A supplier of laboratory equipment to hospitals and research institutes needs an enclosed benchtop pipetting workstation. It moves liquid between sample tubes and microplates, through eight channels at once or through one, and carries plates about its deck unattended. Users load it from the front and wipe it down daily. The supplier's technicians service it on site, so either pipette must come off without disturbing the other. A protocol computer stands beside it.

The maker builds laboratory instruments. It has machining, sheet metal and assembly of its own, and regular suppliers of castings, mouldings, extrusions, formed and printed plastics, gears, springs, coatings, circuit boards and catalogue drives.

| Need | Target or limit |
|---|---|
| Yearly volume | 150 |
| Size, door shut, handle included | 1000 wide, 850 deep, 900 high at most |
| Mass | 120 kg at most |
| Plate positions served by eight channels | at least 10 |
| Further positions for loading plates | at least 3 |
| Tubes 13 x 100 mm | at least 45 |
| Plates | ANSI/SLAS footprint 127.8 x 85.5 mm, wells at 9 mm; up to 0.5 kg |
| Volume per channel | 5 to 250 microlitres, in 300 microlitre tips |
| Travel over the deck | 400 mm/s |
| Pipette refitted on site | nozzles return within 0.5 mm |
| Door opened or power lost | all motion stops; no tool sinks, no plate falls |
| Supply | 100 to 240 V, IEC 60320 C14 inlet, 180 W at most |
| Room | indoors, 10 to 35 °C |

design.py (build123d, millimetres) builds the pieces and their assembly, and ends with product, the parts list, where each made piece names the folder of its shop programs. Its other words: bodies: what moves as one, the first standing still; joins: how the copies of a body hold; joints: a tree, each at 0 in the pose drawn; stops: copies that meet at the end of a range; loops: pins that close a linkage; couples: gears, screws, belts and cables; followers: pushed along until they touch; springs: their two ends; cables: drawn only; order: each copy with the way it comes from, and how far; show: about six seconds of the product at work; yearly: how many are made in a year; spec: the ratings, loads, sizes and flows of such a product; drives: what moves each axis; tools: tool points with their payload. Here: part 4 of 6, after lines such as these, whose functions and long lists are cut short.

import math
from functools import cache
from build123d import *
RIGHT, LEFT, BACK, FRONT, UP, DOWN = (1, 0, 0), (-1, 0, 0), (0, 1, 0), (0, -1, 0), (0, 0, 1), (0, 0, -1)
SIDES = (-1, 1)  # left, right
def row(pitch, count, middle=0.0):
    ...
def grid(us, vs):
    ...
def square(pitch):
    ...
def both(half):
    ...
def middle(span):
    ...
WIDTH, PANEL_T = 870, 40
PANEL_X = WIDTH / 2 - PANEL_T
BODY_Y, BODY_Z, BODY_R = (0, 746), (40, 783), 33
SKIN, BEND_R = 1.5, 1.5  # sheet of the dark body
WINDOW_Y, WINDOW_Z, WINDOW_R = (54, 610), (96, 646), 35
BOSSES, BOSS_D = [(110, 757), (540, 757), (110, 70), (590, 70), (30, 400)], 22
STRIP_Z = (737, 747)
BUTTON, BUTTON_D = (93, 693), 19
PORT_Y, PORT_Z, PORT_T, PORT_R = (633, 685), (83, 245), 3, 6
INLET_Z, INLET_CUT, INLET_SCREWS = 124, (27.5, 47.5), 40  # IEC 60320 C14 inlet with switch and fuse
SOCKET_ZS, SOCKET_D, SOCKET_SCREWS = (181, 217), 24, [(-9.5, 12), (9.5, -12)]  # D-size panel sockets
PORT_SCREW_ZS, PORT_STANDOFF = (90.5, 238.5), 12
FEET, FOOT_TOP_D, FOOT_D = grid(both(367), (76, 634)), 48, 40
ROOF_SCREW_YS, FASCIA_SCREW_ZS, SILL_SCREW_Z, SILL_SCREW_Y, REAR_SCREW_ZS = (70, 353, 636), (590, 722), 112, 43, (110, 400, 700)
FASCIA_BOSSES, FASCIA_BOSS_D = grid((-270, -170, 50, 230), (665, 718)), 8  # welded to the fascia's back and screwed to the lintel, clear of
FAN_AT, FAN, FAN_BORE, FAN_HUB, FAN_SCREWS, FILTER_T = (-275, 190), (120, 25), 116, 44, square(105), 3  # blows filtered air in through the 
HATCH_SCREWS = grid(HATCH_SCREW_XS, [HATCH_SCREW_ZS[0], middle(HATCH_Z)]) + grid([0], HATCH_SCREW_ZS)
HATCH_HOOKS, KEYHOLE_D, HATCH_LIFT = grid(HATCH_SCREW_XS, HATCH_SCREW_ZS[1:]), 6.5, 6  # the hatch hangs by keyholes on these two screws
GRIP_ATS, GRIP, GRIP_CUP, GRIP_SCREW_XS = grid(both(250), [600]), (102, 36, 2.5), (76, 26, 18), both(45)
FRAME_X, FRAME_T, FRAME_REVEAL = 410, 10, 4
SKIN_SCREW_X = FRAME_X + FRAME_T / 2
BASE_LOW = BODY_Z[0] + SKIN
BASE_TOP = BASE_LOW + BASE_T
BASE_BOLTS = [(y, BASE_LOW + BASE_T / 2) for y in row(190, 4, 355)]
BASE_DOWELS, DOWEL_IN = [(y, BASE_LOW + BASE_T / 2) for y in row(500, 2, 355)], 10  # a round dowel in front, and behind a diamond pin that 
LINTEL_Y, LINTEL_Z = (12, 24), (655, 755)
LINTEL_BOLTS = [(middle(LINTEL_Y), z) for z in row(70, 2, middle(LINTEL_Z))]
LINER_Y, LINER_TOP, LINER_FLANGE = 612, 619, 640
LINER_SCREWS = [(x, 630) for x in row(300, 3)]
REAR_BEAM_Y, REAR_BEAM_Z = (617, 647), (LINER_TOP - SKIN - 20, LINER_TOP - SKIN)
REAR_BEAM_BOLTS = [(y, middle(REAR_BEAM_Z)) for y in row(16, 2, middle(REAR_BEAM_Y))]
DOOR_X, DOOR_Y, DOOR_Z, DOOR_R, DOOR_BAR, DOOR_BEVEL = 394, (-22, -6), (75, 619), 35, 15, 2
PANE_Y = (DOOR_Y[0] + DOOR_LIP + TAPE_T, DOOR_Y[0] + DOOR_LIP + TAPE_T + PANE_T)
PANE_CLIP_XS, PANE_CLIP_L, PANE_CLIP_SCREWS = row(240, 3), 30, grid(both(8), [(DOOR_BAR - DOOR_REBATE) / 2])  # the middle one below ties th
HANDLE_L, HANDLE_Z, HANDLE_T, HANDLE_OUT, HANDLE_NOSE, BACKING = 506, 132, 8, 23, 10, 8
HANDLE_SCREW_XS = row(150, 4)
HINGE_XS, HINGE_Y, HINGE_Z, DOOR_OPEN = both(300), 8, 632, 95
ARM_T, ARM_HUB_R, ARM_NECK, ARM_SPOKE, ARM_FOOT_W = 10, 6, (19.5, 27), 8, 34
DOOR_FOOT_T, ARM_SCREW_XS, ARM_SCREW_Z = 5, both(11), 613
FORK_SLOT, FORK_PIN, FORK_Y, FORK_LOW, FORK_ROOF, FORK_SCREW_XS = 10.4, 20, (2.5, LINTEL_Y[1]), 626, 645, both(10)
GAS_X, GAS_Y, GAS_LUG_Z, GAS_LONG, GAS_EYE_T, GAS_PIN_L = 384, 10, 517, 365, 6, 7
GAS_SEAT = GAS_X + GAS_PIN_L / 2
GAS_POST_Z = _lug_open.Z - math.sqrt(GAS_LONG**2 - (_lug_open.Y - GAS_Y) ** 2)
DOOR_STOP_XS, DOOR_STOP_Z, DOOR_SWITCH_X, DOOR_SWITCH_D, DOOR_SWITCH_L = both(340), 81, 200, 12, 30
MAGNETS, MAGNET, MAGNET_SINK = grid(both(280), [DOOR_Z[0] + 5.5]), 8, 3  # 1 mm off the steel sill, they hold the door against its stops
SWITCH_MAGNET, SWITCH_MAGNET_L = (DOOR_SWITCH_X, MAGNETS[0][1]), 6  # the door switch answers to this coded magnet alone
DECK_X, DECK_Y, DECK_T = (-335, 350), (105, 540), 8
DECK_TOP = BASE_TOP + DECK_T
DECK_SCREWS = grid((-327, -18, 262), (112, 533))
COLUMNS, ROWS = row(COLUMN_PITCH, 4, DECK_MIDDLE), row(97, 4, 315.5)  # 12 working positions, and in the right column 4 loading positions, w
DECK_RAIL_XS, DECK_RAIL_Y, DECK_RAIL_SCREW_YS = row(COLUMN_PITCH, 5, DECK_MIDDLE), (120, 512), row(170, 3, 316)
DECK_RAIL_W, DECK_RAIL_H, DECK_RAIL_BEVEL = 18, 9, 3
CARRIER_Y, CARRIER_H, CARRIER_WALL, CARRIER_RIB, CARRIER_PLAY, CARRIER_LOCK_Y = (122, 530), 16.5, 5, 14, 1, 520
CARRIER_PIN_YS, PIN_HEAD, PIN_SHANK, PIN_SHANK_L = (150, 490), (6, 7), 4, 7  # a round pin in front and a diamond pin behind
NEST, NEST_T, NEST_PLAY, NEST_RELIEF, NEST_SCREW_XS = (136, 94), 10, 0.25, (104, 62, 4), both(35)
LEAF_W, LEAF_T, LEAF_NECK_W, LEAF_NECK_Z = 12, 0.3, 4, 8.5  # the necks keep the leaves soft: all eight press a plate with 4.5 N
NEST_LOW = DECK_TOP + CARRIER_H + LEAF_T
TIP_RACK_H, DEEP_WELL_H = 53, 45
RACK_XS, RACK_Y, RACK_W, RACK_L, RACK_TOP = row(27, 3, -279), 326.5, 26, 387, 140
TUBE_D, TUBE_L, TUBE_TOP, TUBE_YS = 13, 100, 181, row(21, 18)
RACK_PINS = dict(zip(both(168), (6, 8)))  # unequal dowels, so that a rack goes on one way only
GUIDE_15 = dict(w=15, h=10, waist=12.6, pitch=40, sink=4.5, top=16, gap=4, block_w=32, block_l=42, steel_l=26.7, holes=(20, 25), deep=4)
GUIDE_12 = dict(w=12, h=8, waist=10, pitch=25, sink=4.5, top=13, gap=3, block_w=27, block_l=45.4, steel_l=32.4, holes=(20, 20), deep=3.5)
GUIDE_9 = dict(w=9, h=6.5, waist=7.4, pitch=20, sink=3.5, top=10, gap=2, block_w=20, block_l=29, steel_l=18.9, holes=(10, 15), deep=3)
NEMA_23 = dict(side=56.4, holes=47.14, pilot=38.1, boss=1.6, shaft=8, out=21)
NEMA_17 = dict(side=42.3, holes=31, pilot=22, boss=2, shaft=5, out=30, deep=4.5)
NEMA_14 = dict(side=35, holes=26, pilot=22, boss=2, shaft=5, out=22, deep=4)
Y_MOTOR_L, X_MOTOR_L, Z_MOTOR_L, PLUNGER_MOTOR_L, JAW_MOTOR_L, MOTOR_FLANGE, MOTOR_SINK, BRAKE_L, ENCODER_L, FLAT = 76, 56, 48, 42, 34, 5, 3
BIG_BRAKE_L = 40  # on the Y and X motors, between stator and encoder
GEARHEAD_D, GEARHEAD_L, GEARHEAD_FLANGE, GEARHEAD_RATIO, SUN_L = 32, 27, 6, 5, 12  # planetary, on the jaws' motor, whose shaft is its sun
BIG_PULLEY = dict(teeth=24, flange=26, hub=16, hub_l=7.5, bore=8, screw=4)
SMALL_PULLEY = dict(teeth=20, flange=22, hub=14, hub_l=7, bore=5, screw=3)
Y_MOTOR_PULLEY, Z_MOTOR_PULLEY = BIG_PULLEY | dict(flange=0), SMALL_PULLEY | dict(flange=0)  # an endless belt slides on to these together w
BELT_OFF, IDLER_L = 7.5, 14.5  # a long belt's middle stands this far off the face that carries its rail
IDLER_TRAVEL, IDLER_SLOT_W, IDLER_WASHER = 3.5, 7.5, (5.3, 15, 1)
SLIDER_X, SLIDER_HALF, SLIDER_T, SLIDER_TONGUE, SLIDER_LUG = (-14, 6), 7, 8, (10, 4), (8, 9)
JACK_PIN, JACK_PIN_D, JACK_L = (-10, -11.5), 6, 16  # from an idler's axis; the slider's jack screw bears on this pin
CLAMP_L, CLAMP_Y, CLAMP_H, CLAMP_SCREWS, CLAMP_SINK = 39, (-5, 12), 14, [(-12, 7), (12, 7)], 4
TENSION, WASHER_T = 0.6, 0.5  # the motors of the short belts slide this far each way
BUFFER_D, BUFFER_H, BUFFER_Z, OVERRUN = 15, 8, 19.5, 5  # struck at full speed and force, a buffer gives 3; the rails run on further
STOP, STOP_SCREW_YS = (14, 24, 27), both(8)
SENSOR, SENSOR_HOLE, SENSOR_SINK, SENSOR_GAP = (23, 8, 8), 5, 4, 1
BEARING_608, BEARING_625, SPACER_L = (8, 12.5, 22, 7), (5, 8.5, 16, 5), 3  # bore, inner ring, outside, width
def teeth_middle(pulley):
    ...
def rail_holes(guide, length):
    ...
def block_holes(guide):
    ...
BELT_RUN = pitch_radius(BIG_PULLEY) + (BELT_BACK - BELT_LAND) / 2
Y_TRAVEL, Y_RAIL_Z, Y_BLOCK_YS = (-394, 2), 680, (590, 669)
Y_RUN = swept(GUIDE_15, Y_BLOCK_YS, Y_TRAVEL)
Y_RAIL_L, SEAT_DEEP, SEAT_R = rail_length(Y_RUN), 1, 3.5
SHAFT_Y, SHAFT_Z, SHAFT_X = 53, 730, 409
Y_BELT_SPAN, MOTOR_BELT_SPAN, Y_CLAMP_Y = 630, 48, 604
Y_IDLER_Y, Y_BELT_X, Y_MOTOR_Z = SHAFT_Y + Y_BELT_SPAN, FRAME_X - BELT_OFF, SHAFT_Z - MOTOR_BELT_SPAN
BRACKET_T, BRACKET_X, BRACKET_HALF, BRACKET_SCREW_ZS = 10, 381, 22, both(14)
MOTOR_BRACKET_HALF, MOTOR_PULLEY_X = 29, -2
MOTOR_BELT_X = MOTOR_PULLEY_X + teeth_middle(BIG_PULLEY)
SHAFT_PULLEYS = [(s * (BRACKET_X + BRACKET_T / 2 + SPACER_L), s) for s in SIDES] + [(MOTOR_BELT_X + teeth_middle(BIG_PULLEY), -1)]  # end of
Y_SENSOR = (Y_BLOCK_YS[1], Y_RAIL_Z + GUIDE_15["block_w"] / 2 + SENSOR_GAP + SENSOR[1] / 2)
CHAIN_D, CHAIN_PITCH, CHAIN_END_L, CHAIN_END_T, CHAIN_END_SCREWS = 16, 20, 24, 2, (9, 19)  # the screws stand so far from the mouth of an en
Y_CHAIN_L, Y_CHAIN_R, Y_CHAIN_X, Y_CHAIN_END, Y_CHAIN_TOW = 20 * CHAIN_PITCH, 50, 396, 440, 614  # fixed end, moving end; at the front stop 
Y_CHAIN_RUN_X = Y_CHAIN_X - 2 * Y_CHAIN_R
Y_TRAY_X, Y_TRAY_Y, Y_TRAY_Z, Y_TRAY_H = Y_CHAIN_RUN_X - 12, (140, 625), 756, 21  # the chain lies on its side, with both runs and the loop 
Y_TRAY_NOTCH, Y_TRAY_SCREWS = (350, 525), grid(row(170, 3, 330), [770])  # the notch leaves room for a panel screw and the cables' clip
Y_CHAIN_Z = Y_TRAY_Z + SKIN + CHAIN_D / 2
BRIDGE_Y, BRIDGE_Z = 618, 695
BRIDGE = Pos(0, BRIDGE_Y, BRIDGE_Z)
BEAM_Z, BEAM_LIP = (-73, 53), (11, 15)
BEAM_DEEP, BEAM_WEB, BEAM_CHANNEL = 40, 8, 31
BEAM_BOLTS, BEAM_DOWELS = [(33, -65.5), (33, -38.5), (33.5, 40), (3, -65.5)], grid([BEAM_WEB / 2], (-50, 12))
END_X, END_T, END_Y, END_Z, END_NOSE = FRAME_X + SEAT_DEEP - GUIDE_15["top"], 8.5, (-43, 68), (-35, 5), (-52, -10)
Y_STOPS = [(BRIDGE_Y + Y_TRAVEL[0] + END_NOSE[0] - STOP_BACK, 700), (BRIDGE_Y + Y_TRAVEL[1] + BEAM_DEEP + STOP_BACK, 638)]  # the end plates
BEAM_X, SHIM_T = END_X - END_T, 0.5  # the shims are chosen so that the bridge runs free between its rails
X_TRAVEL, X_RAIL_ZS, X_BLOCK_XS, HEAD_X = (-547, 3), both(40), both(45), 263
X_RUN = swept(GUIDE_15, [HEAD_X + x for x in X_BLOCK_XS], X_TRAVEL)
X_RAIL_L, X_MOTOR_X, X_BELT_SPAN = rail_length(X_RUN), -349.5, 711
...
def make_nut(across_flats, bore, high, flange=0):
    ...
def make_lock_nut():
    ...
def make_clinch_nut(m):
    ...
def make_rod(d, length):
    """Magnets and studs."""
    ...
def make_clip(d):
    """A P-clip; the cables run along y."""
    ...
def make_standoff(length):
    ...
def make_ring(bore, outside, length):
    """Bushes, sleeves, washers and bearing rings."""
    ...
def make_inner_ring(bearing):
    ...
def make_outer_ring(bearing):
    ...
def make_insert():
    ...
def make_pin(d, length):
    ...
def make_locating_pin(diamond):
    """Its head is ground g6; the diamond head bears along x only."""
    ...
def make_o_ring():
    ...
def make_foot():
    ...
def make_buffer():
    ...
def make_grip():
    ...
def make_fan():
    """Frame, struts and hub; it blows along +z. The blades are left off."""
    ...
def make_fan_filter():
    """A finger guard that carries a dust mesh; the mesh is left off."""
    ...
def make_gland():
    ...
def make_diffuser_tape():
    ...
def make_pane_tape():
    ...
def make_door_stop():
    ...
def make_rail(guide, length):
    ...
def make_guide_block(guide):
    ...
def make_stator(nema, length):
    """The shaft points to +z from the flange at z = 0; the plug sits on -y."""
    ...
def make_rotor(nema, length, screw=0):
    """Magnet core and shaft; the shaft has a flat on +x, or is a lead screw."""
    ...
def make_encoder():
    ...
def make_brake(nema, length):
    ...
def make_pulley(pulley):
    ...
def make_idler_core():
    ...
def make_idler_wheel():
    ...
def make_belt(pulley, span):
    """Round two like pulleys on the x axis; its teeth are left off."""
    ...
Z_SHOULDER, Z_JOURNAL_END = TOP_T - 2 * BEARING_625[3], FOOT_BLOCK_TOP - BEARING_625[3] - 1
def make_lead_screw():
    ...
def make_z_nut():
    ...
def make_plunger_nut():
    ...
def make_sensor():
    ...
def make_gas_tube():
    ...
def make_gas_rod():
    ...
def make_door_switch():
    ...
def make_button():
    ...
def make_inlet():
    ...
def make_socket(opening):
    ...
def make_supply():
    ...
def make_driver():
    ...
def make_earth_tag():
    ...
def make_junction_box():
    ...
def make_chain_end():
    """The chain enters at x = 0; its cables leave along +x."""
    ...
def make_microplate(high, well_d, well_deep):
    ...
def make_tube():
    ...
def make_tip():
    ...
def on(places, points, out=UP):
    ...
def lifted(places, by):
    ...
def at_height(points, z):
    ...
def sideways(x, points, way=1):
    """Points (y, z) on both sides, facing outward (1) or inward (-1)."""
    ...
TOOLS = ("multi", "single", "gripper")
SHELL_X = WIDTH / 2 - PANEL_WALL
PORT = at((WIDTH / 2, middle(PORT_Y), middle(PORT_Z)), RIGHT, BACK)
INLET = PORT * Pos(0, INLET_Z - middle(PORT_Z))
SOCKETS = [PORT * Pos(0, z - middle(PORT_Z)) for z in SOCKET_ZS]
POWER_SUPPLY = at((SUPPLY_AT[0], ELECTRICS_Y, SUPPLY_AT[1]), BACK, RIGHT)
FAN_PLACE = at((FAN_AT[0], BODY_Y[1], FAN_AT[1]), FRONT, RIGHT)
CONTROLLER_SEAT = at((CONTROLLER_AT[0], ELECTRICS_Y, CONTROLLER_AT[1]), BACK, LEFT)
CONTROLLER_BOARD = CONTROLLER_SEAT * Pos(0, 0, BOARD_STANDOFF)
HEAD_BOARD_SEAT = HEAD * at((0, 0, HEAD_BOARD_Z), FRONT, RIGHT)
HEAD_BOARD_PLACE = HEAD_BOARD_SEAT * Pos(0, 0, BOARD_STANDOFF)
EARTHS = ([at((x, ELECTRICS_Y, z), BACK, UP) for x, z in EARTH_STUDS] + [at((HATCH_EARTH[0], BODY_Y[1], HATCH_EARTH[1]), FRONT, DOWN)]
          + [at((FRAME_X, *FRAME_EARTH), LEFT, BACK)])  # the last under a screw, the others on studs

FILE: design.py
CHAIN_ENDS = [at((Y_CHAIN_X, Y_CHAIN_END, Y_TRAY_Z + SKIN), UP, BACK), BRIDGE * at((X_CHAIN_END, X_CHAIN_Y, X_TRAY_Z + SKIN), UP, LEFT),
              HEAD * at((LINK_X[1], LINK_CHAIN_Y, TONGUE_TOP), DOWN, LEFT), at((Y_CHAIN_RUN_X, Y_CHAIN_TOW, BRIDGE_Z + TOW_Z), DOWN, BACK)]
JUNCTION_BOX = BRIDGE * at((JUNCTION_X, BEAM_WEB, 0), BACK, RIGHT)
LINTEL_CLIP_Y = middle(LINTEL_Y) + clip_screw(CABLE_CLIP)

Y_MOTOR = at((-BRACKET_T / 2, SHAFT_Y, Y_MOTOR_Z), RIGHT, BACK)
X_MOTOR = BRIDGE * at((X_MOTOR_X, BEAM_WEB, 0), FRONT, UP)
JAW_GEARHEAD = GRIPPER * at((0, 0, GRIPPER_T), DOWN, LEFT)
JAW_MOTOR = JAW_GEARHEAD * Pos(0, 0, -GEARHEAD_L)
JAW_SIDES = [GRIPPER, GRIPPER * Rot(Z=180)]  # front, rear
Z_SCREWS = [HEAD * Pos(x, Z_SCREW_Y, 0) for x in Z_XS]
Z_MOTORS = [HEAD * Pos(x, Z_MOTOR_Y, Z_MOTOR_Z) for x in Z_XS]
Z_SLIDES = [screw * Pos(0, 0, z) for screw, z in zip(Z_SCREWS, Z_SLIDE_ZS)]
PLUNGER_MOTORS = [pipette * at((PLUNGER_X, 0, MOTOR_PLATE_Z[1]), DOWN, along) for pipette, along in zip(PIPETTES, (LEFT, RIGHT))]
BORES = [PIPETTES[0] * Pos(0, y, 0) for y in CHANNELS] + [PIPETTES[1] * Pos(0, SINGLE, 0)]
HINGES = [Pos(x, HINGE_Y, HINGE_Z) for x in HINGE_XS]
SHAFT_BRACKETS = [Pos(-BRACKET_X, SHAFT_Y, SHAFT_Z) * Rot(Y=180), Pos(BRACKET_X, SHAFT_Y, SHAFT_Z)]
MOTOR_BRACKET = Pos(0, SHAFT_Y, SHAFT_Z)
SHAFT_BEARINGS = on(SHAFT_BRACKETS + [MOTOR_BRACKET], [(BRACKET_T / 2, 0, 0)], LEFT)
Z_BEARINGS = [screw * Pos(0, 0, z) for screw in Z_SCREWS for z in (Z_JOURNAL_END, Z_SHOULDER, Z_SHOULDER + BEARING_625[3])]
IDLERS = sideways(FRAME_X, [(Y_IDLER_Y, SHAFT_Z)], -1) + [BRIDGE * at((X_IDLER_X, 0, 0), FRONT)]
SLIDERS = [at((s * (FRAME_X + FRAME_T), Y_IDLER_Y, SHAFT_Z), (s, 0, 0), BACK) for s in SIDES] + [BRIDGE * at((X_IDLER_X, BEAM_WEB, 0), BACK, RIGHT)]
STOP_BLOCKS = ([at((s * FRAME_X, y, z), (-s, 0, 0), way) for s in SIDES for (y, z), way in zip(Y_STOPS, (BACK, FRONT))]
               + [BRIDGE * at((x, 0, z), FRONT, way) for (x, z), way in zip(X_STOPS, (RIGHT, LEFT))] + [HEAD * at((x, 0, z), FRONT, DOWN) for x, z in Z_STOPS])
JAW_SPRING_PLACE = GRIPPER * at((BASE_ANCHOR[0], BASE_ANCHOR[1] + ANCHOR[0] / 2, JAW_SPRING_Z), BACK)
LABWARE_Z = NEST_LOW + NEST_T
STAYS = [at(place.position, FRONT, RIGHT) for place in (*[pipette * Pos(PLUNGER_X, s * HALF, middle(MOTOR_PLATE_Z)) for pipette, s in zip(PIPETTES, SIDES)],
                                                        GRIPPER * Pos(0, GRIPPER_Y[0], GRIPPER_T / 2))]
CORD_CLIPS = [stay * at((0, STAY_CLIP_Z, 0), DOWN, LEFT) for stay in STAYS]
CORD_ENDS = [(clip * Pos(0, 0, CORD_D / 2 + CLIP_WALL)).position - HEAD.position for clip in CORD_CLIPS]
COIL_TAIL, GLAND_TURNS = COIL_R * math.sqrt(2), (180, 180, 90)  # a coil's tails stand so far off its axis, the lower in front and the upper turned from there
COILS = [end + Vector(0, COIL_TAIL) for end in CORD_ENDS]
GLANDS = [tuple(coil + Vector(0, -COIL_TAIL).rotate(Axis.Z, turn))[:2] for coil, turn in zip(COILS, GLAND_TURNS)]

PLACES = {
    "Foot": [Pos(x, y, BASE_LOW) for x, y in FEET],
    "Frame dowel": sideways(FRAME_X - DOWEL_IN, BASE_DOWELS[:1]),
    "Hatch grip": [at((x, HATCH_Y, z), BACK, RIGHT) for x, z in GRIP_ATS],
    "Fan nut": on([FAN_PLACE], at_height(FAN_SCREWS, FAN[1])),
    "Side window": sideways(SHELL_X, [(middle(WINDOW_Y), middle(WINDOW_Z))]),
    "Panel boss": sideways(SHELL_X, BOSSES),
    "Fascia boss": facing([(x, SKIN, z) for x, z in FASCIA_BOSSES], BACK),
    "Insert": sideways(FRAME_X + FRAME_T, BOSSES, -1),
    "Port standoff": [at((FRAME_X + FRAME_T, middle(PORT_Y), z), RIGHT) for z in PORT_SCREW_ZS],
    "Board standoff": on([CONTROLLER_SEAT], at_height(CONTROLLER_HOLES, 0)) + on([HEAD_BOARD_SEAT], at_height(HEAD_BOARD_HOLES, 0)),
    "Stepper driver": [at((x, ELECTRICS_Y, z), BACK, RIGHT) for x, z in DRIVER_ATS],
    "Light board": [at((x, LINTEL_Y[0], middle(STRIP_Z)), FRONT, RIGHT) for x in LIGHT_BOARD_XS],
    "Door stop": [at((x, 0, DOOR_STOP_Z), BACK) for x in DOOR_STOP_XS],
    "Pane clip": PANE_CLIPS,
    "Hinge bush": on(HINGES, [(-ARM_T / 2, 0, 0)], RIGHT),
    "Hinge pin": on(HINGES, [(FORK_SLOT / 2, 0, 0)], LEFT),
    "Spring lug": [Pos(-GAS_SEAT, GAS_Y, GAS_LUG_Z) * Rot(Y=180), Pos(GAS_SEAT, GAS_Y, GAS_LUG_Z)],
    "Spring post": sideways(GAS_SEAT, [(GAS_Y, GAS_POST_Z)]),
    "Gas spring pin": sideways(GAS_SEAT, [(GAS_Y, GAS_LUG_Z), (GAS_Y, GAS_POST_Z)], -1),
    "Gas spring tube": [at((s * GAS_X, GAS_Y, GAS_LUG_Z), RIGHT, DOWN) for s in SIDES],
    "Gas spring rod": [at((s * GAS_X, GAS_Y, GAS_POST_Z), RIGHT, UP) for s in SIDES],
    "Deck rail": [Pos(x, 0, DECK_TOP) for x in DECK_RAIL_XS],
    "Carrier": [Pos(x, 0, DECK_TOP) for x in COLUMNS],
    **{name: [Pos(x, y, DECK_TOP) for x in COLUMNS] + [slide * at((0, SLIDE_Y[0], z), FRONT, RIGHT) for slide in Z_SLIDES[:2]]
       for name, y, z in zip(("Round pin", "Diamond pin"), CARRIER_PIN_YS, MOUNT_PIN_ZS)},
    "Thumb screw": [Pos(x, CARRIER_LOCK_Y, DECK_TOP + CARRIER_H) for x in COLUMNS],
    "Nest": [Pos(x, y, NEST_LOW) for x, y in grid(COLUMNS, ROWS)],
    "Tube rack": [Pos(x, RACK_Y, DECK_TOP) for x in RACK_XS],
    **{name: [Pos(x, RACK_Y + y, BASE_TOP) for x in RACK_XS] for name, y in zip(("Rack dowel", "Key dowel"), RACK_PINS)},
    "Tube": [Pos(x, RACK_Y + y, TUBE_TOP - TUBE_L) for x, y in grid(RACK_XS, TUBE_YS)],
    "Y rail": sideways(FRAME_X + SEAT_DEEP, [(middle(Y_RUN), Y_RAIL_Z)], -1),
    "Y block": sideways(FRAME_X + SEAT_DEEP, grid(Y_BLOCK_YS, [Y_RAIL_Z]), -1),
    "X rail": [BRIDGE * at((middle(X_RUN), 0, z), FRONT, RIGHT) for z in X_RAIL_ZS],
    "X block": [BRIDGE * at((HEAD_X + x, 0, z), FRONT, RIGHT) for z in X_RAIL_ZS for x in X_BLOCK_XS],
    "Z rail": [HEAD * at((x, SEAT_DEEP, middle(Z_RUN)), FRONT, UP) for x in Z_XS],
    "Z block": [HEAD * at((x, SEAT_DEEP, z), FRONT, UP) for x, z in zip(Z_XS, Z_SLIDE_ZS)],
    "Jaw rail": [side * at((0, -JAW_RAIL_Y, 0), DOWN, BACK) for side in JAW_SIDES],
    "Jaw block": [side * at((0, -JAW_Y, 0), DOWN, BACK) for side in JAW_SIDES],
    "Stop block": STOP_BLOCKS,
    "Buffer": on(STOP_BLOCKS, [(STOP[0] / 2, 0, BUFFER_Z)], RIGHT),
    "Home sensor": [at((FRAME_X, *Y_SENSOR), LEFT, BACK), BRIDGE * at((X_SENSOR[0], 0, X_SENSOR[1]), FRONT, RIGHT)]
    + [HEAD * at((x + Z_SENSOR[0], 0, Z_SENSOR[1]), FRONT, UP) for x in Z_XS]
    + [pipette * at((WALL_X + WALL_T, 0, PLUNGER_SENSOR_Z), RIGHT, BACK) for pipette in PIPETTES] + [GRIPPER * at((*JAW_SENSOR, 0), DOWN, FRONT)],
    "Shaft spacer": on(SHAFT_BRACKETS, [(BRACKET_T / 2, 0, 0)], RIGHT),
    "Big pulley": [at((x, SHAFT_Y, SHAFT_Z), (way, 0, 0), BACK) for x, way in SHAFT_PULLEYS] + [X_MOTOR * Pos(0, 0, NEMA_23["boss"] + 0.5)],
    "Y motor pulley": [Y_MOTOR * Pos(0, 0, MOTOR_PULLEY_X + BRACKET_T / 2)],
    "Small pulley": [HEAD * at((x, Z_SCREW_Y, Z_NUT_Z), DOWN, RIGHT) for x in Z_XS],
    "Z motor pulley": [HEAD * at((x, Z_MOTOR_Y, Z_NUT_Z), DOWN, RIGHT) for x in Z_XS],
    "Idler washer": lifted(IDLERS, -SEAT_DEEP),
    "Idler slider": SLIDERS,
    "Jack pin": on(SLIDERS, [(*JACK_PIN, -SLIDER_T)]),
    "Y belt": [at((s * Y_BELT_X, SHAFT_Y, SHAFT_Z), RIGHT, BACK) for s in SIDES],
    "Z belt": [screw * at((0, 0, Z_NUT_Z - teeth_middle(SMALL_PULLEY)), UP, FRONT) for screw in Z_SCREWS],
    "Belt clamp": sideways(END_X, [(Y_CLAMP_Y, SHAFT_Z - BELT_RUN)]) + [HEAD * at((0, BACK_T, X_CLAMP_Z), BACK, LEFT)],
    "End plate": [BRIDGE * Pos(x, 0, 0) for x in (-END_X, BEAM_X)],
    "Beam shim": [BRIDGE * Pos(x, 0, 0) for x in (-BEAM_X, BEAM_X - SHIM_T)],
    "Beam dowel": [BRIDGE * place for place in sideways(BEAM_X - SHIM_T - DOWEL_IN, BEAM_DOWELS)],
    "Chain end": CHAIN_ENDS,
    "Small clinch nut": [spot for end, sheet in zip(CHAIN_ENDS, (SKIN, SKIN, LINK_T, TOW_T)) for spot in on([end], [(x, 0, -sheet) for x in CHAIN_END_SCREWS], DOWN)]
    + facing([(x, BODY_Y[1] - SKIN, z) for x, z in HATCH_SCREWS + HATCH_HOOKS] + [(x, BODY_Y[1], z) for x, z in GRIP_SCREWS], FRONT),
    "Big clinch nut": facing([(x, REAR_BEAM_Y[1], z + dz) for x, z in DRIVER_ATS for dz in DRIVER_SCREWS] + [(middle(GUARD_X), REAR_BEAM_Y[1], z) for z in GUARD_SCREW_ZS], FRONT),
    "Earth tag": EARTHS,
    "Earth nut": lifted(EARTHS[:-1], TAG_T),
    "Cable clip": [at((-FRAME_X, y, Y_CHAIN_Z), RIGHT, DOWN) for y in TOP_CLIP_YS] + [at((FRAME_X, TOP_CLIP_YS[-1], Y_CHAIN_Z), LEFT, DOWN)]
    + [at((s * FRAME_X, *RISER_CLIP), (-s, 0, 0), FRONT) for s in SIDES] + [at((x, LINTEL_CLIP_Y, LINTEL_Z[1]), UP, FRONT) for x in LINTEL_CLIP_XS],
    "Lead clip": [at((FRAME_X, y, z), LEFT, UP) for y, z in grid(LEAD_CLIP_YS, LEAD_CLIP_ZS)],
    "Door magnet": facing([(x, DOOR_Y[1] - MAGNET_SINK, z) for x, z in MAGNETS], BACK),
    "Motor washer": on(Z_MOTORS, at_height(square(NEMA_17["holes"]), TOP_T - Z_MOTOR_Z)),
    "Tool dowel": on(Z_SLIDES[2:], [(SLIDE_HALF - SLIDE_PIN_IN, y, z) for y, z in SLIDE_PINS], RIGHT),
    "Cord gland": on([HEAD], at_height(GLANDS, 0), DOWN),
    "Cord clip": CORD_CLIPS,
    "Plunger bush": on(PIPETTES, at_height(RODS, BAR_Z[0])),
    "Plunger rod": on(PIPETTES, at_height(RODS, MOTOR_PLATE_Z[1] - ROD_L)),
    "Stop sleeve": on(PIPETTES, at_height(RODS, BAR_Z[1])),
    "Push pin": on(PIPETTES, at_height(EJECTOR_RODS, PUSH_PIN_Z)),
    "Ejector rod": on(PIPETTES, at_height(EJECTOR_RODS, FLANGE_Z[0])),
    "Ejector spring": on(PIPETTES, at_height(EJECTOR_RODS, FLANGE_Z[1])),
    "Nozzle": BORES[:-1] + lifted(BORES[-1:], -EXTENSION_L),
    "Jaw stop pin": on([GRIPPER], at_height(JAW_PINS, -7)),
    "Spring anchor": [GRIPPER * at((*BASE_ANCHOR, GRIPPER_T), DOWN), JAW_SIDES[1] * Pos(*JAW_ANCHOR, JAW_SPRING_Z + 3 - ANCHOR[1])],
    "Finger": [side * at((0, -FINGER_IN, FINGER_END_Z), FRONT, RIGHT) for side in JAW_SIDES],
}
PLACES["Diamond pin"] += [at((s * FRAME_X, *BASE_DOWELS[1]), (s, 0, 0), UP) for s in SIDES]


# ================================================================ screws: what they hold, their kind and their places
def rail_screws(rail, guide, length):
    return on([rail], [(x, 0, guide["h"] - guide["sink"]) for x in rail_holes(guide, length)])


def sensor_screws(*numbers):
    return on([PLACES["Home sensor"][n - 1] for n in numbers], [(SENSOR_HOLE, 0, SENSOR[2] - SENSOR_SINK)])


def set_screws(name, pulley, *numbers):
    return on([PLACES[name][n - 1] for n in numbers], [(pulley["bore"] / 2 - FLAT + pulley["screw"], 0, pulley["hub_l"] / 2)], RIGHT)


def skin_screws(points, out):
    return facing([(x, y, z) for x in both(SKIN_SCREW_X) for y, z in points], out)


def chain_screws(number):
    return on([PLACES["Chain end"][number - 1]], [(x, 0, CHAIN_END_T) for x in CHAIN_END_SCREWS])


FASTENINGS = {
    "frame": ("Cap screw M5x20", sideways(FRAME_X + FRAME_T, BASE_BOLTS + LINTEL_BOLTS + REAR_BEAM_BOLTS)),
    "spring posts": ("Cap screw M5x20", sideways(FRAME_X + FRAME_T, [(GAS_Y, GAS_POST_Z)])),
    "liner": ("Button screw M4x8", facing(at_height(LINER_SCREWS, LINER_TOP) + at_height(LINER_SCREWS, BASE_TOP + SKIN), UP)),
    "electrics": ("Button screw M4x8", facing([(x, ELECTRICS_Y, middle(REAR_BEAM_Z)) for x in ELECTRICS_SCREW_XS], BACK)
                  + facing([(x, ELECTRICS_FOOT_Y, BASE_TOP + ELECTRICS_T) for x in ELECTRICS_SCREW_XS], UP)),
    "supply": ("Button screw M4x6", on([POWER_SUPPLY], at_height(SUPPLY_SCREWS, -ELECTRICS_T), DOWN)),
    "guard": ("Button screw M4x8", facing([(middle(GUARD_X), ELECTRICS_Y + SKIN, z) for z in GUARD_SCREW_ZS], BACK)),
    "earth studs": ("Cap screw M4x12", on(EARTHS[:len(EARTH_STUDS)], [(0, 0, -ELECTRICS_T)], DOWN)),
    "frame earth": ("Button screw M4x8", lifted(EARTHS[-1:], TAG_T)),
    "clips": ("Button screw M3x6", [spot for name, d in (("Cable clip", CABLE_CLIP), ("Lead clip", LEAD_CLIP)) for spot in on(PLACES[name], [(clip_screw(d), 0, CLIP_TAB)])]),
    "drivers": ("Cap screw M4x12", on(PLACES["Stepper driver"], [(0, y, 4) for y in DRIVER_SCREWS])),
    "controller": ("Button screw M3x6", on([CONTROLLER_BOARD], at_height(CONTROLLER_HOLES, BOARD_T))),
    "lights": ("Button screw M3x6", facing([(x, LINTEL_Y[0] - BOARD_T, z) for x, z in LIGHT_SCREWS], FRONT)),
    "port plate": ("Countersunk screw M3x8", facing([(WIDTH / 2, middle(PORT_Y), z) for z in PORT_SCREW_ZS], RIGHT)),
    "ports": ("Countersunk screw M3x8", on([INLET], [(x, 0, 3) for x in row(INLET_SCREWS, 2)]) + on(SOCKETS, at_height(SOCKET_SCREWS, 2.5))),
    "roof": ("Button screw M3x8", skin_screws(grid(ROOF_SCREW_YS, [BODY_Z[1]]), UP)),
    "fascia": ("Button screw M3x8", skin_screws(grid([0], FASCIA_SCREW_ZS), FRONT)),
    "fascia bosses": ("Cap screw M4x20", facing([(x, LINTEL_Y[1], z) for x, z in FASCIA_BOSSES], BACK)),
    "sill": ("Button screw M3x8", skin_screws([(0, SILL_SCREW_Z)], FRONT) + skin_screws([(SILL_SCREW_Y, BODY_Z[0])], DOWN)),
    "rear cover": ("Button screw M3x8", skin_screws(grid([BODY_Y[1]], REAR_SCREW_ZS), BACK)),
    "hatch": ("Button screw M3x6", facing([(x, HATCH_Y, z) for x, z in HATCH_SCREWS], BACK)),
    "hatch hooks": ("Button screw M3x8", facing([(x, HATCH_Y, z) for x, z in HATCH_HOOKS], BACK)),
    "grips": ("Countersunk screw M3x8", facing([(x, HATCH_Y + GRIP[2], z) for x, z in GRIP_SCREWS], BACK)),
    "fan": ("Button screw M4x35", on([FAN_PLACE], at_height(FAN_SCREWS, -SKIN - FILTER_T), DOWN)),
    "panels": ("Cap screw M4x16", sideways(FRAME_X, BOSSES, -1)),
    "handle": ("Cap screw M4x20", facing([(x, PANE_Y[1] + BACKING, HANDLE_Z) for x in HANDLE_SCREW_XS], BACK)),
    "pane clips": ("Button screw M3x8", on(PANE_CLIPS, at_height(PANE_CLIP_SCREWS, SKIN))),
    "door fittings": ("Countersunk screw M4x12", facing([(x, DOOR_Y[1] + DOOR_FOOT_T, z) for x, z in ARM_SCREWS + LUG_SCREWS], BACK)),
    "forks": ("Cap screw M4x35", facing([(x + dx, middle(LINTEL_Y), FORK_LOW) for x in HINGE_XS for dx in FORK_SCREW_XS], DOWN)),
    "deck": ("Countersunk screw M4x16", facing(at_height(DECK_SCREWS, DECK_TOP), UP)),
    "deck rails": ("Countersunk screw M4x16", on(PLACES["Deck rail"], [(0, y, DECK_RAIL_H) for y in DECK_RAIL_SCREW_YS])),
    **{f"nests {k}": ("Countersunk screw M4x12", facing([(x + dx, y, LABWARE_Z - NEST_RELIEF[2]) for dx, y in grid(NEST_SCREW_XS, ROWS)], UP)) for k, x in enumerate(COLUMNS, 1)},
    **{f"Y rail-{k}": ("Cap screw M3x12", rail_screws(rail, GUIDE_15, Y_RAIL_L)) for k, rail in enumerate(PLACES["Y rail"], 1)},
    **{f"stop {k}": ("Cap screw M4x35", on([stop], [(0, y, STOP[2]) for y in STOP_SCREW_YS])) for k, stop in enumerate(STOP_BLOCKS, 1)},
    "Y sensor": ("Cap screw M3x8", sensor_screws(1)),
    "Y tray": ("Button screw M3x6", facing([(FRAME_X - SKIN, y, z) for y, z in Y_TRAY_SCREWS], LEFT)),
    "Y chain": ("Button screw M3x6", chain_screws(1)),
    "brackets": ("Cap screw M5x20", facing([(x, LINTEL_Y[0], z) for x, z in BRACKET_BOLTS], FRONT)),
    "Y motor": ("Cap screw M4x12", on([Y_MOTOR], at_height(square(NEMA_23["holes"]), -MOTOR_FLANGE), DOWN)),
    "Y idlers": ("Cap screw M5x30", lifted(IDLERS[:2], IDLER_L)),
    **{f"{axis} jacks": (f"Cap screw M4x{JACK_L}", on(sliders, [(JACK_PIN[0] + JACK_PIN_D / 2 + JACK_L, JACK_PIN[1], SLIDER_T / 2)], RIGHT))
       for axis, sliders in (("Y", SLIDERS[:2]), ("X", SLIDERS[2:]))},
    "shaft pulleys": ("Set screw M4x4", set_screws("Big pulley", BIG_PULLEY, 1, 2, 3)),
    "Y motor pulley": ("Set screw M4x4", set_screws("Y motor pulley", Y_MOTOR_PULLEY, 1)),
    "X motor pulley": ("Set screw M4x4", set_screws("Big pulley", BIG_PULLEY, 4)),
    "end plates": ("Cap screw M5x20", [BRIDGE * place for place in sideways(END_X, BEAM_BOLTS)]),
    "Y blocks": ("Cap screw M3x12", [BRIDGE * place for place in sideways(BEAM_X, Y_BLOCK_HOLES, -1)]),
    "Y clamps": ("Cap screw M3x16", on(PLACES["Belt clamp"][:2], at_height(CLAMP_SCREWS, CLAMP_H - CLAMP_SINK))),
    **{f"X rail-{k}": ("Cap screw M3x12", rail_screws(rail, GUIDE_15, X_RAIL_L)) for k, rail in enumerate(PLACES["X rail"], 1)},
    "X sensor": ("Cap screw M3x8", sensor_screws(2)),
    "X tray": ("Button screw M3x6", on([BRIDGE], [(x, BEAM_DEEP + SKIN, z) for x, z in X_TRAY_SCREWS], BACK)),
    "X chain": ("Button screw M3x6", chain_screws(2)),
    "junction box": ("Button screw M3x8", on([JUNCTION_BOX], [(x, 0, 3) for x in row(JUNCTION_SCREWS, 2)])),
    "chain arm": ("Button screw M3x8", on([BRIDGE], at_height(TOW_SCREWS, BEAM_Z[1] + TOW_T))),
    "bridge chain": ("Button screw M3x6", chain_screws(4)),
    "X motor": ("Cap screw M5x12", on([X_MOTOR], at_height(square(NEMA_23["holes"]), -MOTOR_FLANGE), DOWN)),
    "X idlers": ("Cap screw M5x30", lifted(IDLERS[2:], IDLER_L)),
    "X blocks": ("Cap screw M3x8", on([HEAD], [(x, X_BLOCK_SINK, z) for x, z in X_BLOCK_HOLES], FRONT)),
    "X clamp": ("Cap screw M3x16", on(PLACES["Belt clamp"][2:], at_height(CLAMP_SCREWS, CLAMP_H - CLAMP_SINK))),

    "foot blocks": ("Countersunk screw M4x16", on([HEAD], [(x, BACK_T, z) for x, z in FOOT_BLOCK_SCREWS], BACK)),
    **{f"Z rail-{k}": ("Cap screw M3x8", rail_screws(rail, GUIDE_12, Z_RAIL_L)) for k, rail in enumerate(PLACES["Z rail"], 1)},
    "Z sensors": ("Cap screw M3x8", sensor_screws(3, 4, 5)),
    "top plate": ("Cap screw M4x20", on([HEAD], at_height(TOP_SCREWS, TOP_T))),
    "Z motors": ("Cap screw M3x8", lifted(PLACES["Motor washer"], WASHER_T)),
    "bearing caps": ("Button screw M3x8", on(Z_SCREWS, [(0, y, TOP_T + CAP[2]) for y in CAP_SCREW_YS])),
    "head board": ("Button screw M3x6", on([HEAD_BOARD_PLACE], at_height(HEAD_BOARD_HOLES, BOARD_T))),
    "chain link": ("Button screw M3x8", on([HEAD], [(x, BACK_T / 2, TONGUE_TOP + LINK_T) for x in LINK_SCREW_XS])),
    "head chain": ("Button screw M3x6", chain_screws(3)),
    "head cover": ("Button screw M3x6", [spot for points, out in COVER_SCREWS for spot in on([HEAD], points, out)]),
    "gripper post": ("Countersunk screw M4x16", on([GRIPPER], [(middle(POST_X), y, 0) for y in POST_SCREW_YS], DOWN)),
    "gripper mount": ("Cap screw M4x16", on(Z_SLIDES[2:], [(POST_X[1] - GRIPPER_SLIDE[0], y, z) for y, z in SLIDE_SCREWS], RIGHT)),
    "jaw motor": ("Cap screw M3x8", on([GRIPPER], at_height(square(NEMA_14["holes"]), MOTOR_SINK), DOWN)),
    **{f"Jaw rail-{k}": ("Cap screw M3x8", rail_screws(rail, GUIDE_9, JAW_RAIL_L)) for k, rail in enumerate(PLACES["Jaw rail"], 1)},
    "jaw sensor": ("Cap screw M3x8", sensor_screws(8)),
    "pinion": ("Set screw M3x3", on([GRIPPER], [(NEMA_14["shaft"] / 2 - FLAT + 3, 0, PINION_SCREW_Z)], RIGHT)),
}
for k, (tool, slide, stay, clip) in enumerate(zip(TOOLS, Z_SLIDES, STAYS, CORD_CLIPS), 1):
    FASTENINGS |= {
        f"{tool} slide": ("Cap screw M3x12", on([slide], [(x, SLIDE_Y[0] + SLIDE_SINK, z) for z, x in block_holes(GUIDE_12)], FRONT)),
        f"{tool} stay": ("Button screw M3x8", on([stay], [(x, 0, STAY_T) for x in STAY_SCREW_XS])),
        f"{tool} cord": ("Button screw M3x6", on([clip], [(clip_screw(CORD_D), 0, CLIP_TAB)])),
        f"{tool} nut": ("Cap screw M3x8", on([slide], at_height(Z_NUT_SCREWS, SLIDE_H / 2 + Z_NUT_T))),
        f"{tool} screw pulley": ("Set screw M3x3", set_screws("Small pulley", SMALL_PULLEY, k)),
        f"{tool} motor pulley": ("Set screw M3x3", set_screws("Z motor pulley", Z_MOTOR_PULLEY, k)),
    }
for k, (tool, pipette) in enumerate(zip(TOOLS, PIPETTES), 1):
    FASTENINGS |= {
        f"{tool} shelves": ("Countersunk screw M3x12", on([pipette], [(WALL_X, y, z) for y, z in SHELF_SCREWS], LEFT)),
        f"{tool} mount": ("Cap screw M4x16", on([Z_SLIDES[k - 1]], [(x, SLIDE_Y[0] - RIB_T, z) for x, z in MOUNT_SCREWS], FRONT)),
        f"{tool} motor": ("Cap screw M3x8", on([pipette], [(PLUNGER_X + x, y, MOTOR_PLATE_Z[0] + MOTOR_SINK) for x, y in square(NEMA_14["holes"])], DOWN)),
        f"{tool} sensor": ("Cap screw M3x8", sensor_screws(5 + k)),
        f"{tool} target": ("Countersunk screw M3x8", on([pipette], [(*TARGET, BAR_Z[1])])),
        f"{tool} comb": ("Button screw M3x6", on([pipette], at_height(COMB_SCREWS, COMB_Z), DOWN)),
        f"{tool} plunger nut": ("Cap screw M3x16", on([pipette], [(PLUNGER_X, y, BAR_Z[0] + PLUNGER_NUT_SINK) for y in PLUNGER_NUT_SCREWS], DOWN)),
    }
for jaw, side in zip(("front", "rear"), JAW_SIDES):
    FASTENINGS |= {
        f"{jaw} jaw": ("Cap screw M3x8", on([side], at_height(JAW_BLOCK_HOLES, JAW_Z[0] + JAW_SINK), DOWN)),
        f"{jaw} rack": ("Cap screw M3x12", on([side], at_height(RACK_SCREWS, JAW_Z[0] - GEAR_W), DOWN)),
        f"{jaw} finger": ("Cap screw M3x8", on([side], [(0, y, JAW_Z[0] - FINGER_T) for y in FINGER_SCREW_YS], DOWN)),
    }
SCREWS = {}  # what they hold: {copy: place}
for what, (kind, spots) in FASTENINGS.items():
    SCREWS[what] = {f"{kind}-{len(PLACES.setdefault(kind, [])) + n}": spot for n, spot in enumerate(spots, 1)}
    PLACES[kind] += spots


if __name__ == "__main__":
    assembly = Compound(children=[
        Pos() * make_base_plate(),  # Base plate-1
        *[place * make_foot() for place in PLACES["Foot"]],  # Foot
        *[place * make_pin(6, DOWEL_IN + FRAME_T) for place in PLACES["Frame dowel"]],  # Frame dowel
        Pos(-FRAME_X - FRAME_T, 0, 0) * make_left_frame(),  # Left frame-1
        Pos(FRAME_X, 0, 0) * make_right_frame(),  # Right frame-1
        Pos() * make_lintel(),  # Lintel-1
        Pos() * make_rear_beam(),  # Rear beam-1
        Pos() * make_liner(),  # Liner-1
        Pos() * make_roof(),  # Roof-1
        Pos() * make_fascia(),  # Fascia-1
        *[place * make_fascia_boss() for place in PLACES["Fascia boss"]],  # Fascia boss
        Pos() * make_diffuser(),  # Diffuser-1
        Pos() * make_diffuser_tape(),  # Diffuser tape-1
        Pos() * make_sill(),  # Sill-1
        Pos() * make_rear_cover(),  # Rear cover-1
        Pos() * make_rear_hatch(),  # Rear hatch-1
        *[place * make_grip() for place in PLACES["Hatch grip"]],  # Hatch grip
        FAN_PLACE * make_fan(),  # Fan-1
        FAN_PLACE * Pos(0, 0, -SKIN - FILTER_T) * make_fan_filter(),  # Fan filter-1
        *[place * make_nut(7, 4, 4.6, 10) for place in PLACES["Fan nut"]],  # Fan nut
        EARTHS[-2] * Pos(0, 0, -SKIN) * make_rod(4, 10),  # Hatch stud-1
        *[place * make_clinch_nut(3) for place in PLACES["Small clinch nut"]],  # Small clinch nut
        *[place * make_clinch_nut(4) for place in PLACES["Big clinch nut"]],  # Big clinch nut
        Pos(-PANEL_X, 0, 0) * make_left_panel(),  # Left panel-1
        Pos(PANEL_X, 0, 0) * make_right_panel(),  # Right panel-1
        *[place * make_side_window() for place in PLACES["Side window"]],  # Side window
        *[place * make_panel_boss() for place in PLACES["Panel boss"]],  # Panel boss
        *[place * make_insert() for place in PLACES["Insert"]],  # Insert
        PORT * make_port_plate(),  # Port plate-1
        *[place * make_standoff(PORT_STANDOFF) for place in PLACES["Port standoff"]],  # Port standoff
        INLET * make_inlet(),  # Mains inlet-1
        SOCKETS[0] * make_socket((12, 11)),  # USB socket-1
        SOCKETS[1] * make_socket((12, 13)),  # Network socket-1
        at((WIDTH / 2, *BUTTON), RIGHT) * make_button(),  # Power button-1
        at((SHELL_X, *BUTTON), LEFT) * make_nut(22, BUTTON_D, 3),  # Button nut-1
        at((DOOR_SWITCH_X, 0, DOOR_STOP_Z), FRONT) * make_door_switch(),  # Door switch-1
        at((DOOR_SWITCH_X, SKIN, DOOR_STOP_Z), BACK, RIGHT) * make_nut(15, DOOR_SWITCH_D, 3),  # Switch nut-1
        *[place * make_door_stop() for place in PLACES["Door stop"]],  # Door stop
        Pos() * make_electrics_plate(),  # Electrics plate-1
        POWER_SUPPLY * make_supply(),  # Power supply-1
        Pos() * make_terminal_guard(),  # Terminal guard-1
        *[place * make_driver() for place in PLACES["Stepper driver"]],  # Stepper driver
        *[place * make_standoff(BOARD_STANDOFF) for place in PLACES["Board standoff"]],  # Board standoff
        CONTROLLER_BOARD * make_controller_board(),  # Controller board-1
        *[place * make_light_board() for place in PLACES["Light board"]],  # Light board
        *[place * make_earth_tag() for place in PLACES["Earth tag"]],  # Earth tag
        *[place * make_nut(7, 4, 4.6, 10) for place in PLACES["Earth nut"]],  # Earth nut
        *[place * make_clip(CABLE_CLIP) for place in PLACES["Cable clip"]],  # Cable clip
        *[place * make_clip(LEAD_CLIP) for place in PLACES["Lead clip"]],  # Lead clip
        Pos() * make_door_frame(),  # Door frame-1
        Pos() * make_door_pane(),  # Door pane-1
        Pos() * make_pane_tape(),  # Pane tape-1
        *[place * make_pane_clip() for place in PANE_CLIPS],  # Pane clip
        *[place * make_rod(MAGNET, MAGNET) for place in PLACES["Door magnet"]],  # Door magnet
        at((SWITCH_MAGNET[0], DOOR_Y[1] - MAGNET_SINK, SWITCH_MAGNET[1]), BACK) * make_rod(MAGNET, SWITCH_MAGNET_L),  # Switch magnet-1
        Pos(0, PANE_Y[0], HANDLE_Z) * make_handle(),  # Handle-1
        Pos(0, PANE_Y[1], HANDLE_Z) * make_backing_bar(),  # Backing bar-1
        *[place * make_hinge_arm() for place in HINGES],  # Hinge arm
        *[place * make_hinge_fork() for place in HINGES],  # Hinge fork
        *[place * make_ring(6, 8, ARM_T) for place in PLACES["Hinge bush"]],  # Hinge bush
        *[place * make_shoulder_screw(6, FORK_PIN, 5, 9.5) for place in PLACES["Hinge pin"]],  # Hinge pin
        *[place * make_spring_lug() for place in PLACES["Spring lug"]],  # Spring lug
        *[place * make_spring_post() for place in PLACES["Spring post"]],  # Spring post
        *[place * make_shoulder_screw(6, GAS_PIN_L, 5, 6) for place in PLACES["Gas spring pin"]],  # Gas spring pin
        *[place * make_gas_tube() for place in PLACES["Gas spring tube"]],  # Gas spring tube
        *[place * make_gas_rod() for place in PLACES["Gas spring rod"]],  # Gas spring rod
        Pos() * make_deck_plate(),  # Deck plate-1
        *[place * make_deck_rail() for place in PLACES["Deck rail"]],  # Deck rail
        *[place * make_locating_pin(False) for place in PLACES["Round pin"]],  # Round pin
        *[place * make_locating_pin(True) for place in PLACES["Diamond pin"]],  # Diamond pin
        *[place * make_carrier() for place in PLACES["Carrier"]],  # Carrier
        *[place * make_thumb_screw() for place in PLACES["Thumb screw"]],  # Thumb screw
        *[place * make_nest() for place in PLACES["Nest"]],  # Nest
        *[place * make_nest_spring() for place in lifted(PLACES["Nest"], -LEAF_T)],  # Nest spring
        *[place * make_tube_rack() for place in PLACES["Tube rack"]],  # Tube rack
        *[place * make_pin(6, 2 * DECK_T) for place in PLACES["Rack dowel"]],  # Rack dowel
        *[place * make_pin(8, 2 * DECK_T) for place in PLACES["Key dowel"]],  # Key dowel
        *[place * make_tube() for place in PLACES["Tube"]],  # Tube
        Pos(COLUMNS[0], ROWS[0], LABWARE_Z) * make_microplate(TIP_RACK_H, 5.4, TIP_RACK_H - 2),  # Tip rack-1
        Pos(COLUMNS[2], ROWS[0], LABWARE_Z) * make_microplate(DEEP_WELL_H, 8, DEEP_WELL_H - 3),  # Deep-well plate-1
        *[place * make_rail(GUIDE_15, Y_RAIL_L) for place in PLACES["Y rail"]],  # Y rail
        *[place * make_guide_block(GUIDE_15) for place in PLACES["Y block"]],  # Y block
        *[place * make_stop_block() for place in STOP_BLOCKS],  # Stop block
        *[place * make_buffer() for place in PLACES["Buffer"]],  # Buffer
        *[place * make_sensor() for place in PLACES["Home sensor"]],  # Home sensor
        *[place * make_shaft_bracket() for place in SHAFT_BRACKETS],  # Shaft bracket
        MOTOR_BRACKET * make_motor_bracket(),  # Motor bracket-1
        *[place * make_outer_ring(BEARING_608) for place in SHAFT_BEARINGS],  # Shaft bearing outer
        *[place * make_inner_ring(BEARING_608) for place in SHAFT_BEARINGS],  # Shaft bearing inner
        at((0, SHAFT_Y, SHAFT_Z), RIGHT, BACK) * make_cross_shaft(),  # Cross shaft-1
        *[place * make_ring(8.1, 12, SPACER_L) for place in PLACES["Shaft spacer"]],  # Shaft spacer
        *[place * make_pulley(BIG_PULLEY) for place in PLACES["Big pulley"]],  # Big pulley
        *[place * make_pulley(Y_MOTOR_PULLEY) for place in PLACES["Y motor pulley"]],  # Y motor pulley
        Y_MOTOR * make_stator(NEMA_23, Y_MOTOR_L),  # Y stator-1
        Y_MOTOR * make_rotor(NEMA_23, Y_MOTOR_L),  # Y rotor-1
        Y_MOTOR * Pos(0, 0, -Y_MOTOR_L) * make_brake(NEMA_23, BIG_BRAKE_L),  # Y brake-1
        Y_MOTOR * Pos(0, 0, -Y_MOTOR_L - BIG_BRAKE_L) * make_encoder(),  # Y encoder-1
        at((MOTOR_BELT_X, SHAFT_Y, SHAFT_Z), RIGHT, DOWN) * make_belt(BIG_PULLEY, MOTOR_BELT_SPAN),  # Motor belt-1
        *[place * make_belt(BIG_PULLEY, Y_BELT_SPAN) for place in PLACES["Y belt"]],  # Y belt
        *[place * make_idler_core() for place in IDLERS],  # Idler core
        *[place * make_idler_wheel() for place in IDLERS],  # Idler wheel
        *[place * make_ring(*IDLER_WASHER) for place in PLACES["Idler washer"]],  # Idler washer
        *[place * make_idler_slider() for place in SLIDERS],  # Idler slider
        *[place * make_pin(JACK_PIN_D, 2 * SLIDER_T) for place in PLACES["Jack pin"]],  # Jack pin
        *[place * make_belt_clamp() for place in PLACES["Belt clamp"]],  # Belt clamp
        Pos() * make_y_tray(),  # Y tray-1
        *[place * make_chain_end() for place in PLACES["Chain end"]],  # Chain end
        BRIDGE * make_bridge_beam(),  # Bridge beam-1
        *[place * make_end_plate() for place in PLACES["End plate"]],  # End plate
        *[place * make_beam_shim() for place in PLACES["Beam shim"]],  # Beam shim
        *[place * make_pin(4, 24) for place in PLACES["Beam dowel"]],  # Beam dowel
        *[place * make_rail(GUIDE_15, X_RAIL_L) for place in PLACES["X rail"]],  # X rail
        *[place * make_guide_block(GUIDE_15) for place in PLACES["X block"]],  # X block
        X_MOTOR * make_stator(NEMA_23, X_MOTOR_L),  # X stator-1
        X_MOTOR * make_rotor(NEMA_23, X_MOTOR_L),  # X rotor-1
        X_MOTOR * Pos(0, 0, -X_MOTOR_L) * make_brake(NEMA_23, BIG_BRAKE_L),  # X brake-1
        X_MOTOR * Pos(0, 0, -X_MOTOR_L - BIG_BRAKE_L) * make_encoder(),  # X encoder-1
        BRIDGE * at((X_MOTOR_X, -BELT_OFF, 0), FRONT, RIGHT) * make_belt(BIG_PULLEY, X_BELT_SPAN),  # X belt-1
        BRIDGE * make_x_tray(),  # X tray-1
        JUNCTION_BOX * make_junction_box(),  # Junction box-1
        BRIDGE * make_chain_arm(),  # Chain arm-1
        HEAD * make_back_plate(),  # Back plate-1
        HEAD * make_top_plate(),  # Top plate-1
        HEAD * make_head_cover(),  # Head cover-1
        HEAD * Pos(0, 0, TONGUE_TOP) * make_chain_link(),  # Chain link-1
        HEAD_BOARD_PLACE * make_head_board(),  # Head board-1
        *[place * make_rail(GUIDE_12, Z_RAIL_L) for place in PLACES["Z rail"]],  # Z rail
        *[place * make_guide_block(GUIDE_12) for place in PLACES["Z block"]],  # Z block
        *[place * make_z_slide() for place in Z_SLIDES[:2]],  # Z slide
        Z_SLIDES[2] * make_gripper_slide(),  # Gripper slide-1
        *[place * make_gland() for place in PLACES["Cord gland"]],  # Cord gland
        *[place * make_cord_stay() for place in STAYS],  # Cord stay
        *[place * make_clip(CORD_D) for place in CORD_CLIPS],  # Cord clip
        *[place * make_pin(3, 12) for place in PLACES["Tool dowel"]],  # Tool dowel
        *[place * make_foot_block() for place in lifted(Z_SCREWS, FOOT_BLOCK_TOP)],  # Foot block
        *[place * make_stop_ring() for place in lifted(Z_SCREWS, FOOT_BLOCK_TOP)],  # Stop ring
        *[place * make_lead_screw() for place in Z_SCREWS],  # Z screw
        *[place * make_z_nut() for place in lifted(Z_SLIDES, SLIDE_H / 2)],  # Z nut
        *[place * make_outer_ring(BEARING_625) for place in Z_BEARINGS],  # Z bearing outer
        *[place * make_inner_ring(BEARING_625) for place in Z_BEARINGS],  # Z bearing inner
        *[place * make_bearing_cap() for place in lifted(Z_SCREWS, TOP_T)],  # Bearing cap
        *[place * make_ring(5.1, 8, Z_SPACER_L) for place in lifted(Z_SCREWS, TOP_T)],  # Z spacer
        *[place * make_pulley(SMALL_PULLEY) for place in PLACES["Small pulley"]],  # Small pulley
        *[place * make_pulley(Z_MOTOR_PULLEY) for place in PLACES["Z motor pulley"]],  # Z motor pulley
        *[place * make_lock_nut() for place in lifted(Z_SCREWS, Z_NUT_Z)],  # Z lock nut
        *[place * make_belt(SMALL_PULLEY, Z_BELT_SPAN) for place in PLACES["Z belt"]],  # Z belt
        *[place * make_stator(NEMA_17, Z_MOTOR_L) for place in Z_MOTORS],  # Z stator
        *[place * make_ring(3.2, 7, WASHER_T) for place in PLACES["Motor washer"]],  # Motor washer
        *[place * make_rotor(NEMA_17, Z_MOTOR_L) for place in Z_MOTORS],  # Z rotor
        *[place * make_brake(NEMA_17, BRAKE_L) for place in lifted(Z_MOTORS, -Z_MOTOR_L)],  # Z brake
        *[place * make_encoder() for place in lifted(Z_MOTORS, -Z_MOTOR_L - BRAKE_L)],  # Z encoder
        PIPETTES[0] * make_left_wall(),  # Left wall-1
        PIPETTES[1] * make_right_wall(),  # Right wall-1
        *[place * make_nozzle_flange() for place in PIPETTES],  # Nozzle flange
        *[place * make_seal_plate() for place in PIPETTES],  # Seal plate
        *[place * make_motor_plate() for place in PIPETTES],  # Motor plate
        *[place * make_cylinder() for place in BORES],  # Cylinder
        *[place * make_o_ring() for place in lifted(BORES, CYLINDER_L - SEAL_SEAT[1] / 2)],  # Piston seal
        *[place * make_nozzle() for place in PLACES["Nozzle"]],  # Nozzle
        BORES[-1] * make_nozzle_extension(),  # Nozzle extension-1
        *[place * make_piston() for place in lifted(BORES, BAR_Z[0] + PISTON_HEAD)],  # Piston
        *[place * make_piston_spring() for place in lifted(BORES, BAR_Z[0] + PISTON_HEAD)],  # Piston spring
        *[place * make_piston_bar() for place in PIPETTES],  # Piston bar
        *[place * make_piston_comb() for place in lifted(PIPETTES, COMB_Z)],  # Piston comb
        *[place * make_ring(ROD_D + 0.04, BUSH_D, BAR_H) for place in PLACES["Plunger bush"]],  # Plunger bush
        *[place * make_pin(ROD_D, ROD_L) for place in PLACES["Plunger rod"]],  # Plunger rod
        *[place * make_ring(ROD_D + 0.2, BUSH_D, STOP_SLEEVE_L) for place in PLACES["Stop sleeve"]],  # Stop sleeve
        *[place * make_pin(4, 50) for place in PLACES["Push pin"]],  # Push pin
        *[place * make_stator(NEMA_14, PLUNGER_MOTOR_L) for place in PLUNGER_MOTORS],  # Plunger stator
        *[place * make_rotor(NEMA_14, PLUNGER_MOTOR_L, PLUNGER_SCREW_L) for place in PLUNGER_MOTORS],  # Plunger rotor
        *[place * Pos(PLUNGER_X, 0, BAR_Z[1]) * make_plunger_nut() for place in PIPETTES],  # Plunger nut
        *[place * make_shoulder_screw(4, EJECTOR_ROD_L, 3, 7) for place in PLACES["Ejector rod"]],  # Ejector rod
        *[place * make_ejector_spring() for place in PLACES["Ejector spring"]],  # Ejector spring
        PIPETTES[0] * Pos(0, 0, FLANGE_Z[0]) * make_ejector_block(),  # Ejector block-1
        PIPETTES[1] * Pos(0, 0, FLANGE_Z[0]) * make_ejector_plate(),  # Ejector plate-1
        BORES[-1] * Pos(0, 0, FLANGE_Z[0] - EJECTOR_PLATE_T) * make_ejector_sleeve(),  # Ejector sleeve-1
        *[place * make_tip() for place in lifted(BORES[:-1], -NOZZLE_L)],  # Tip
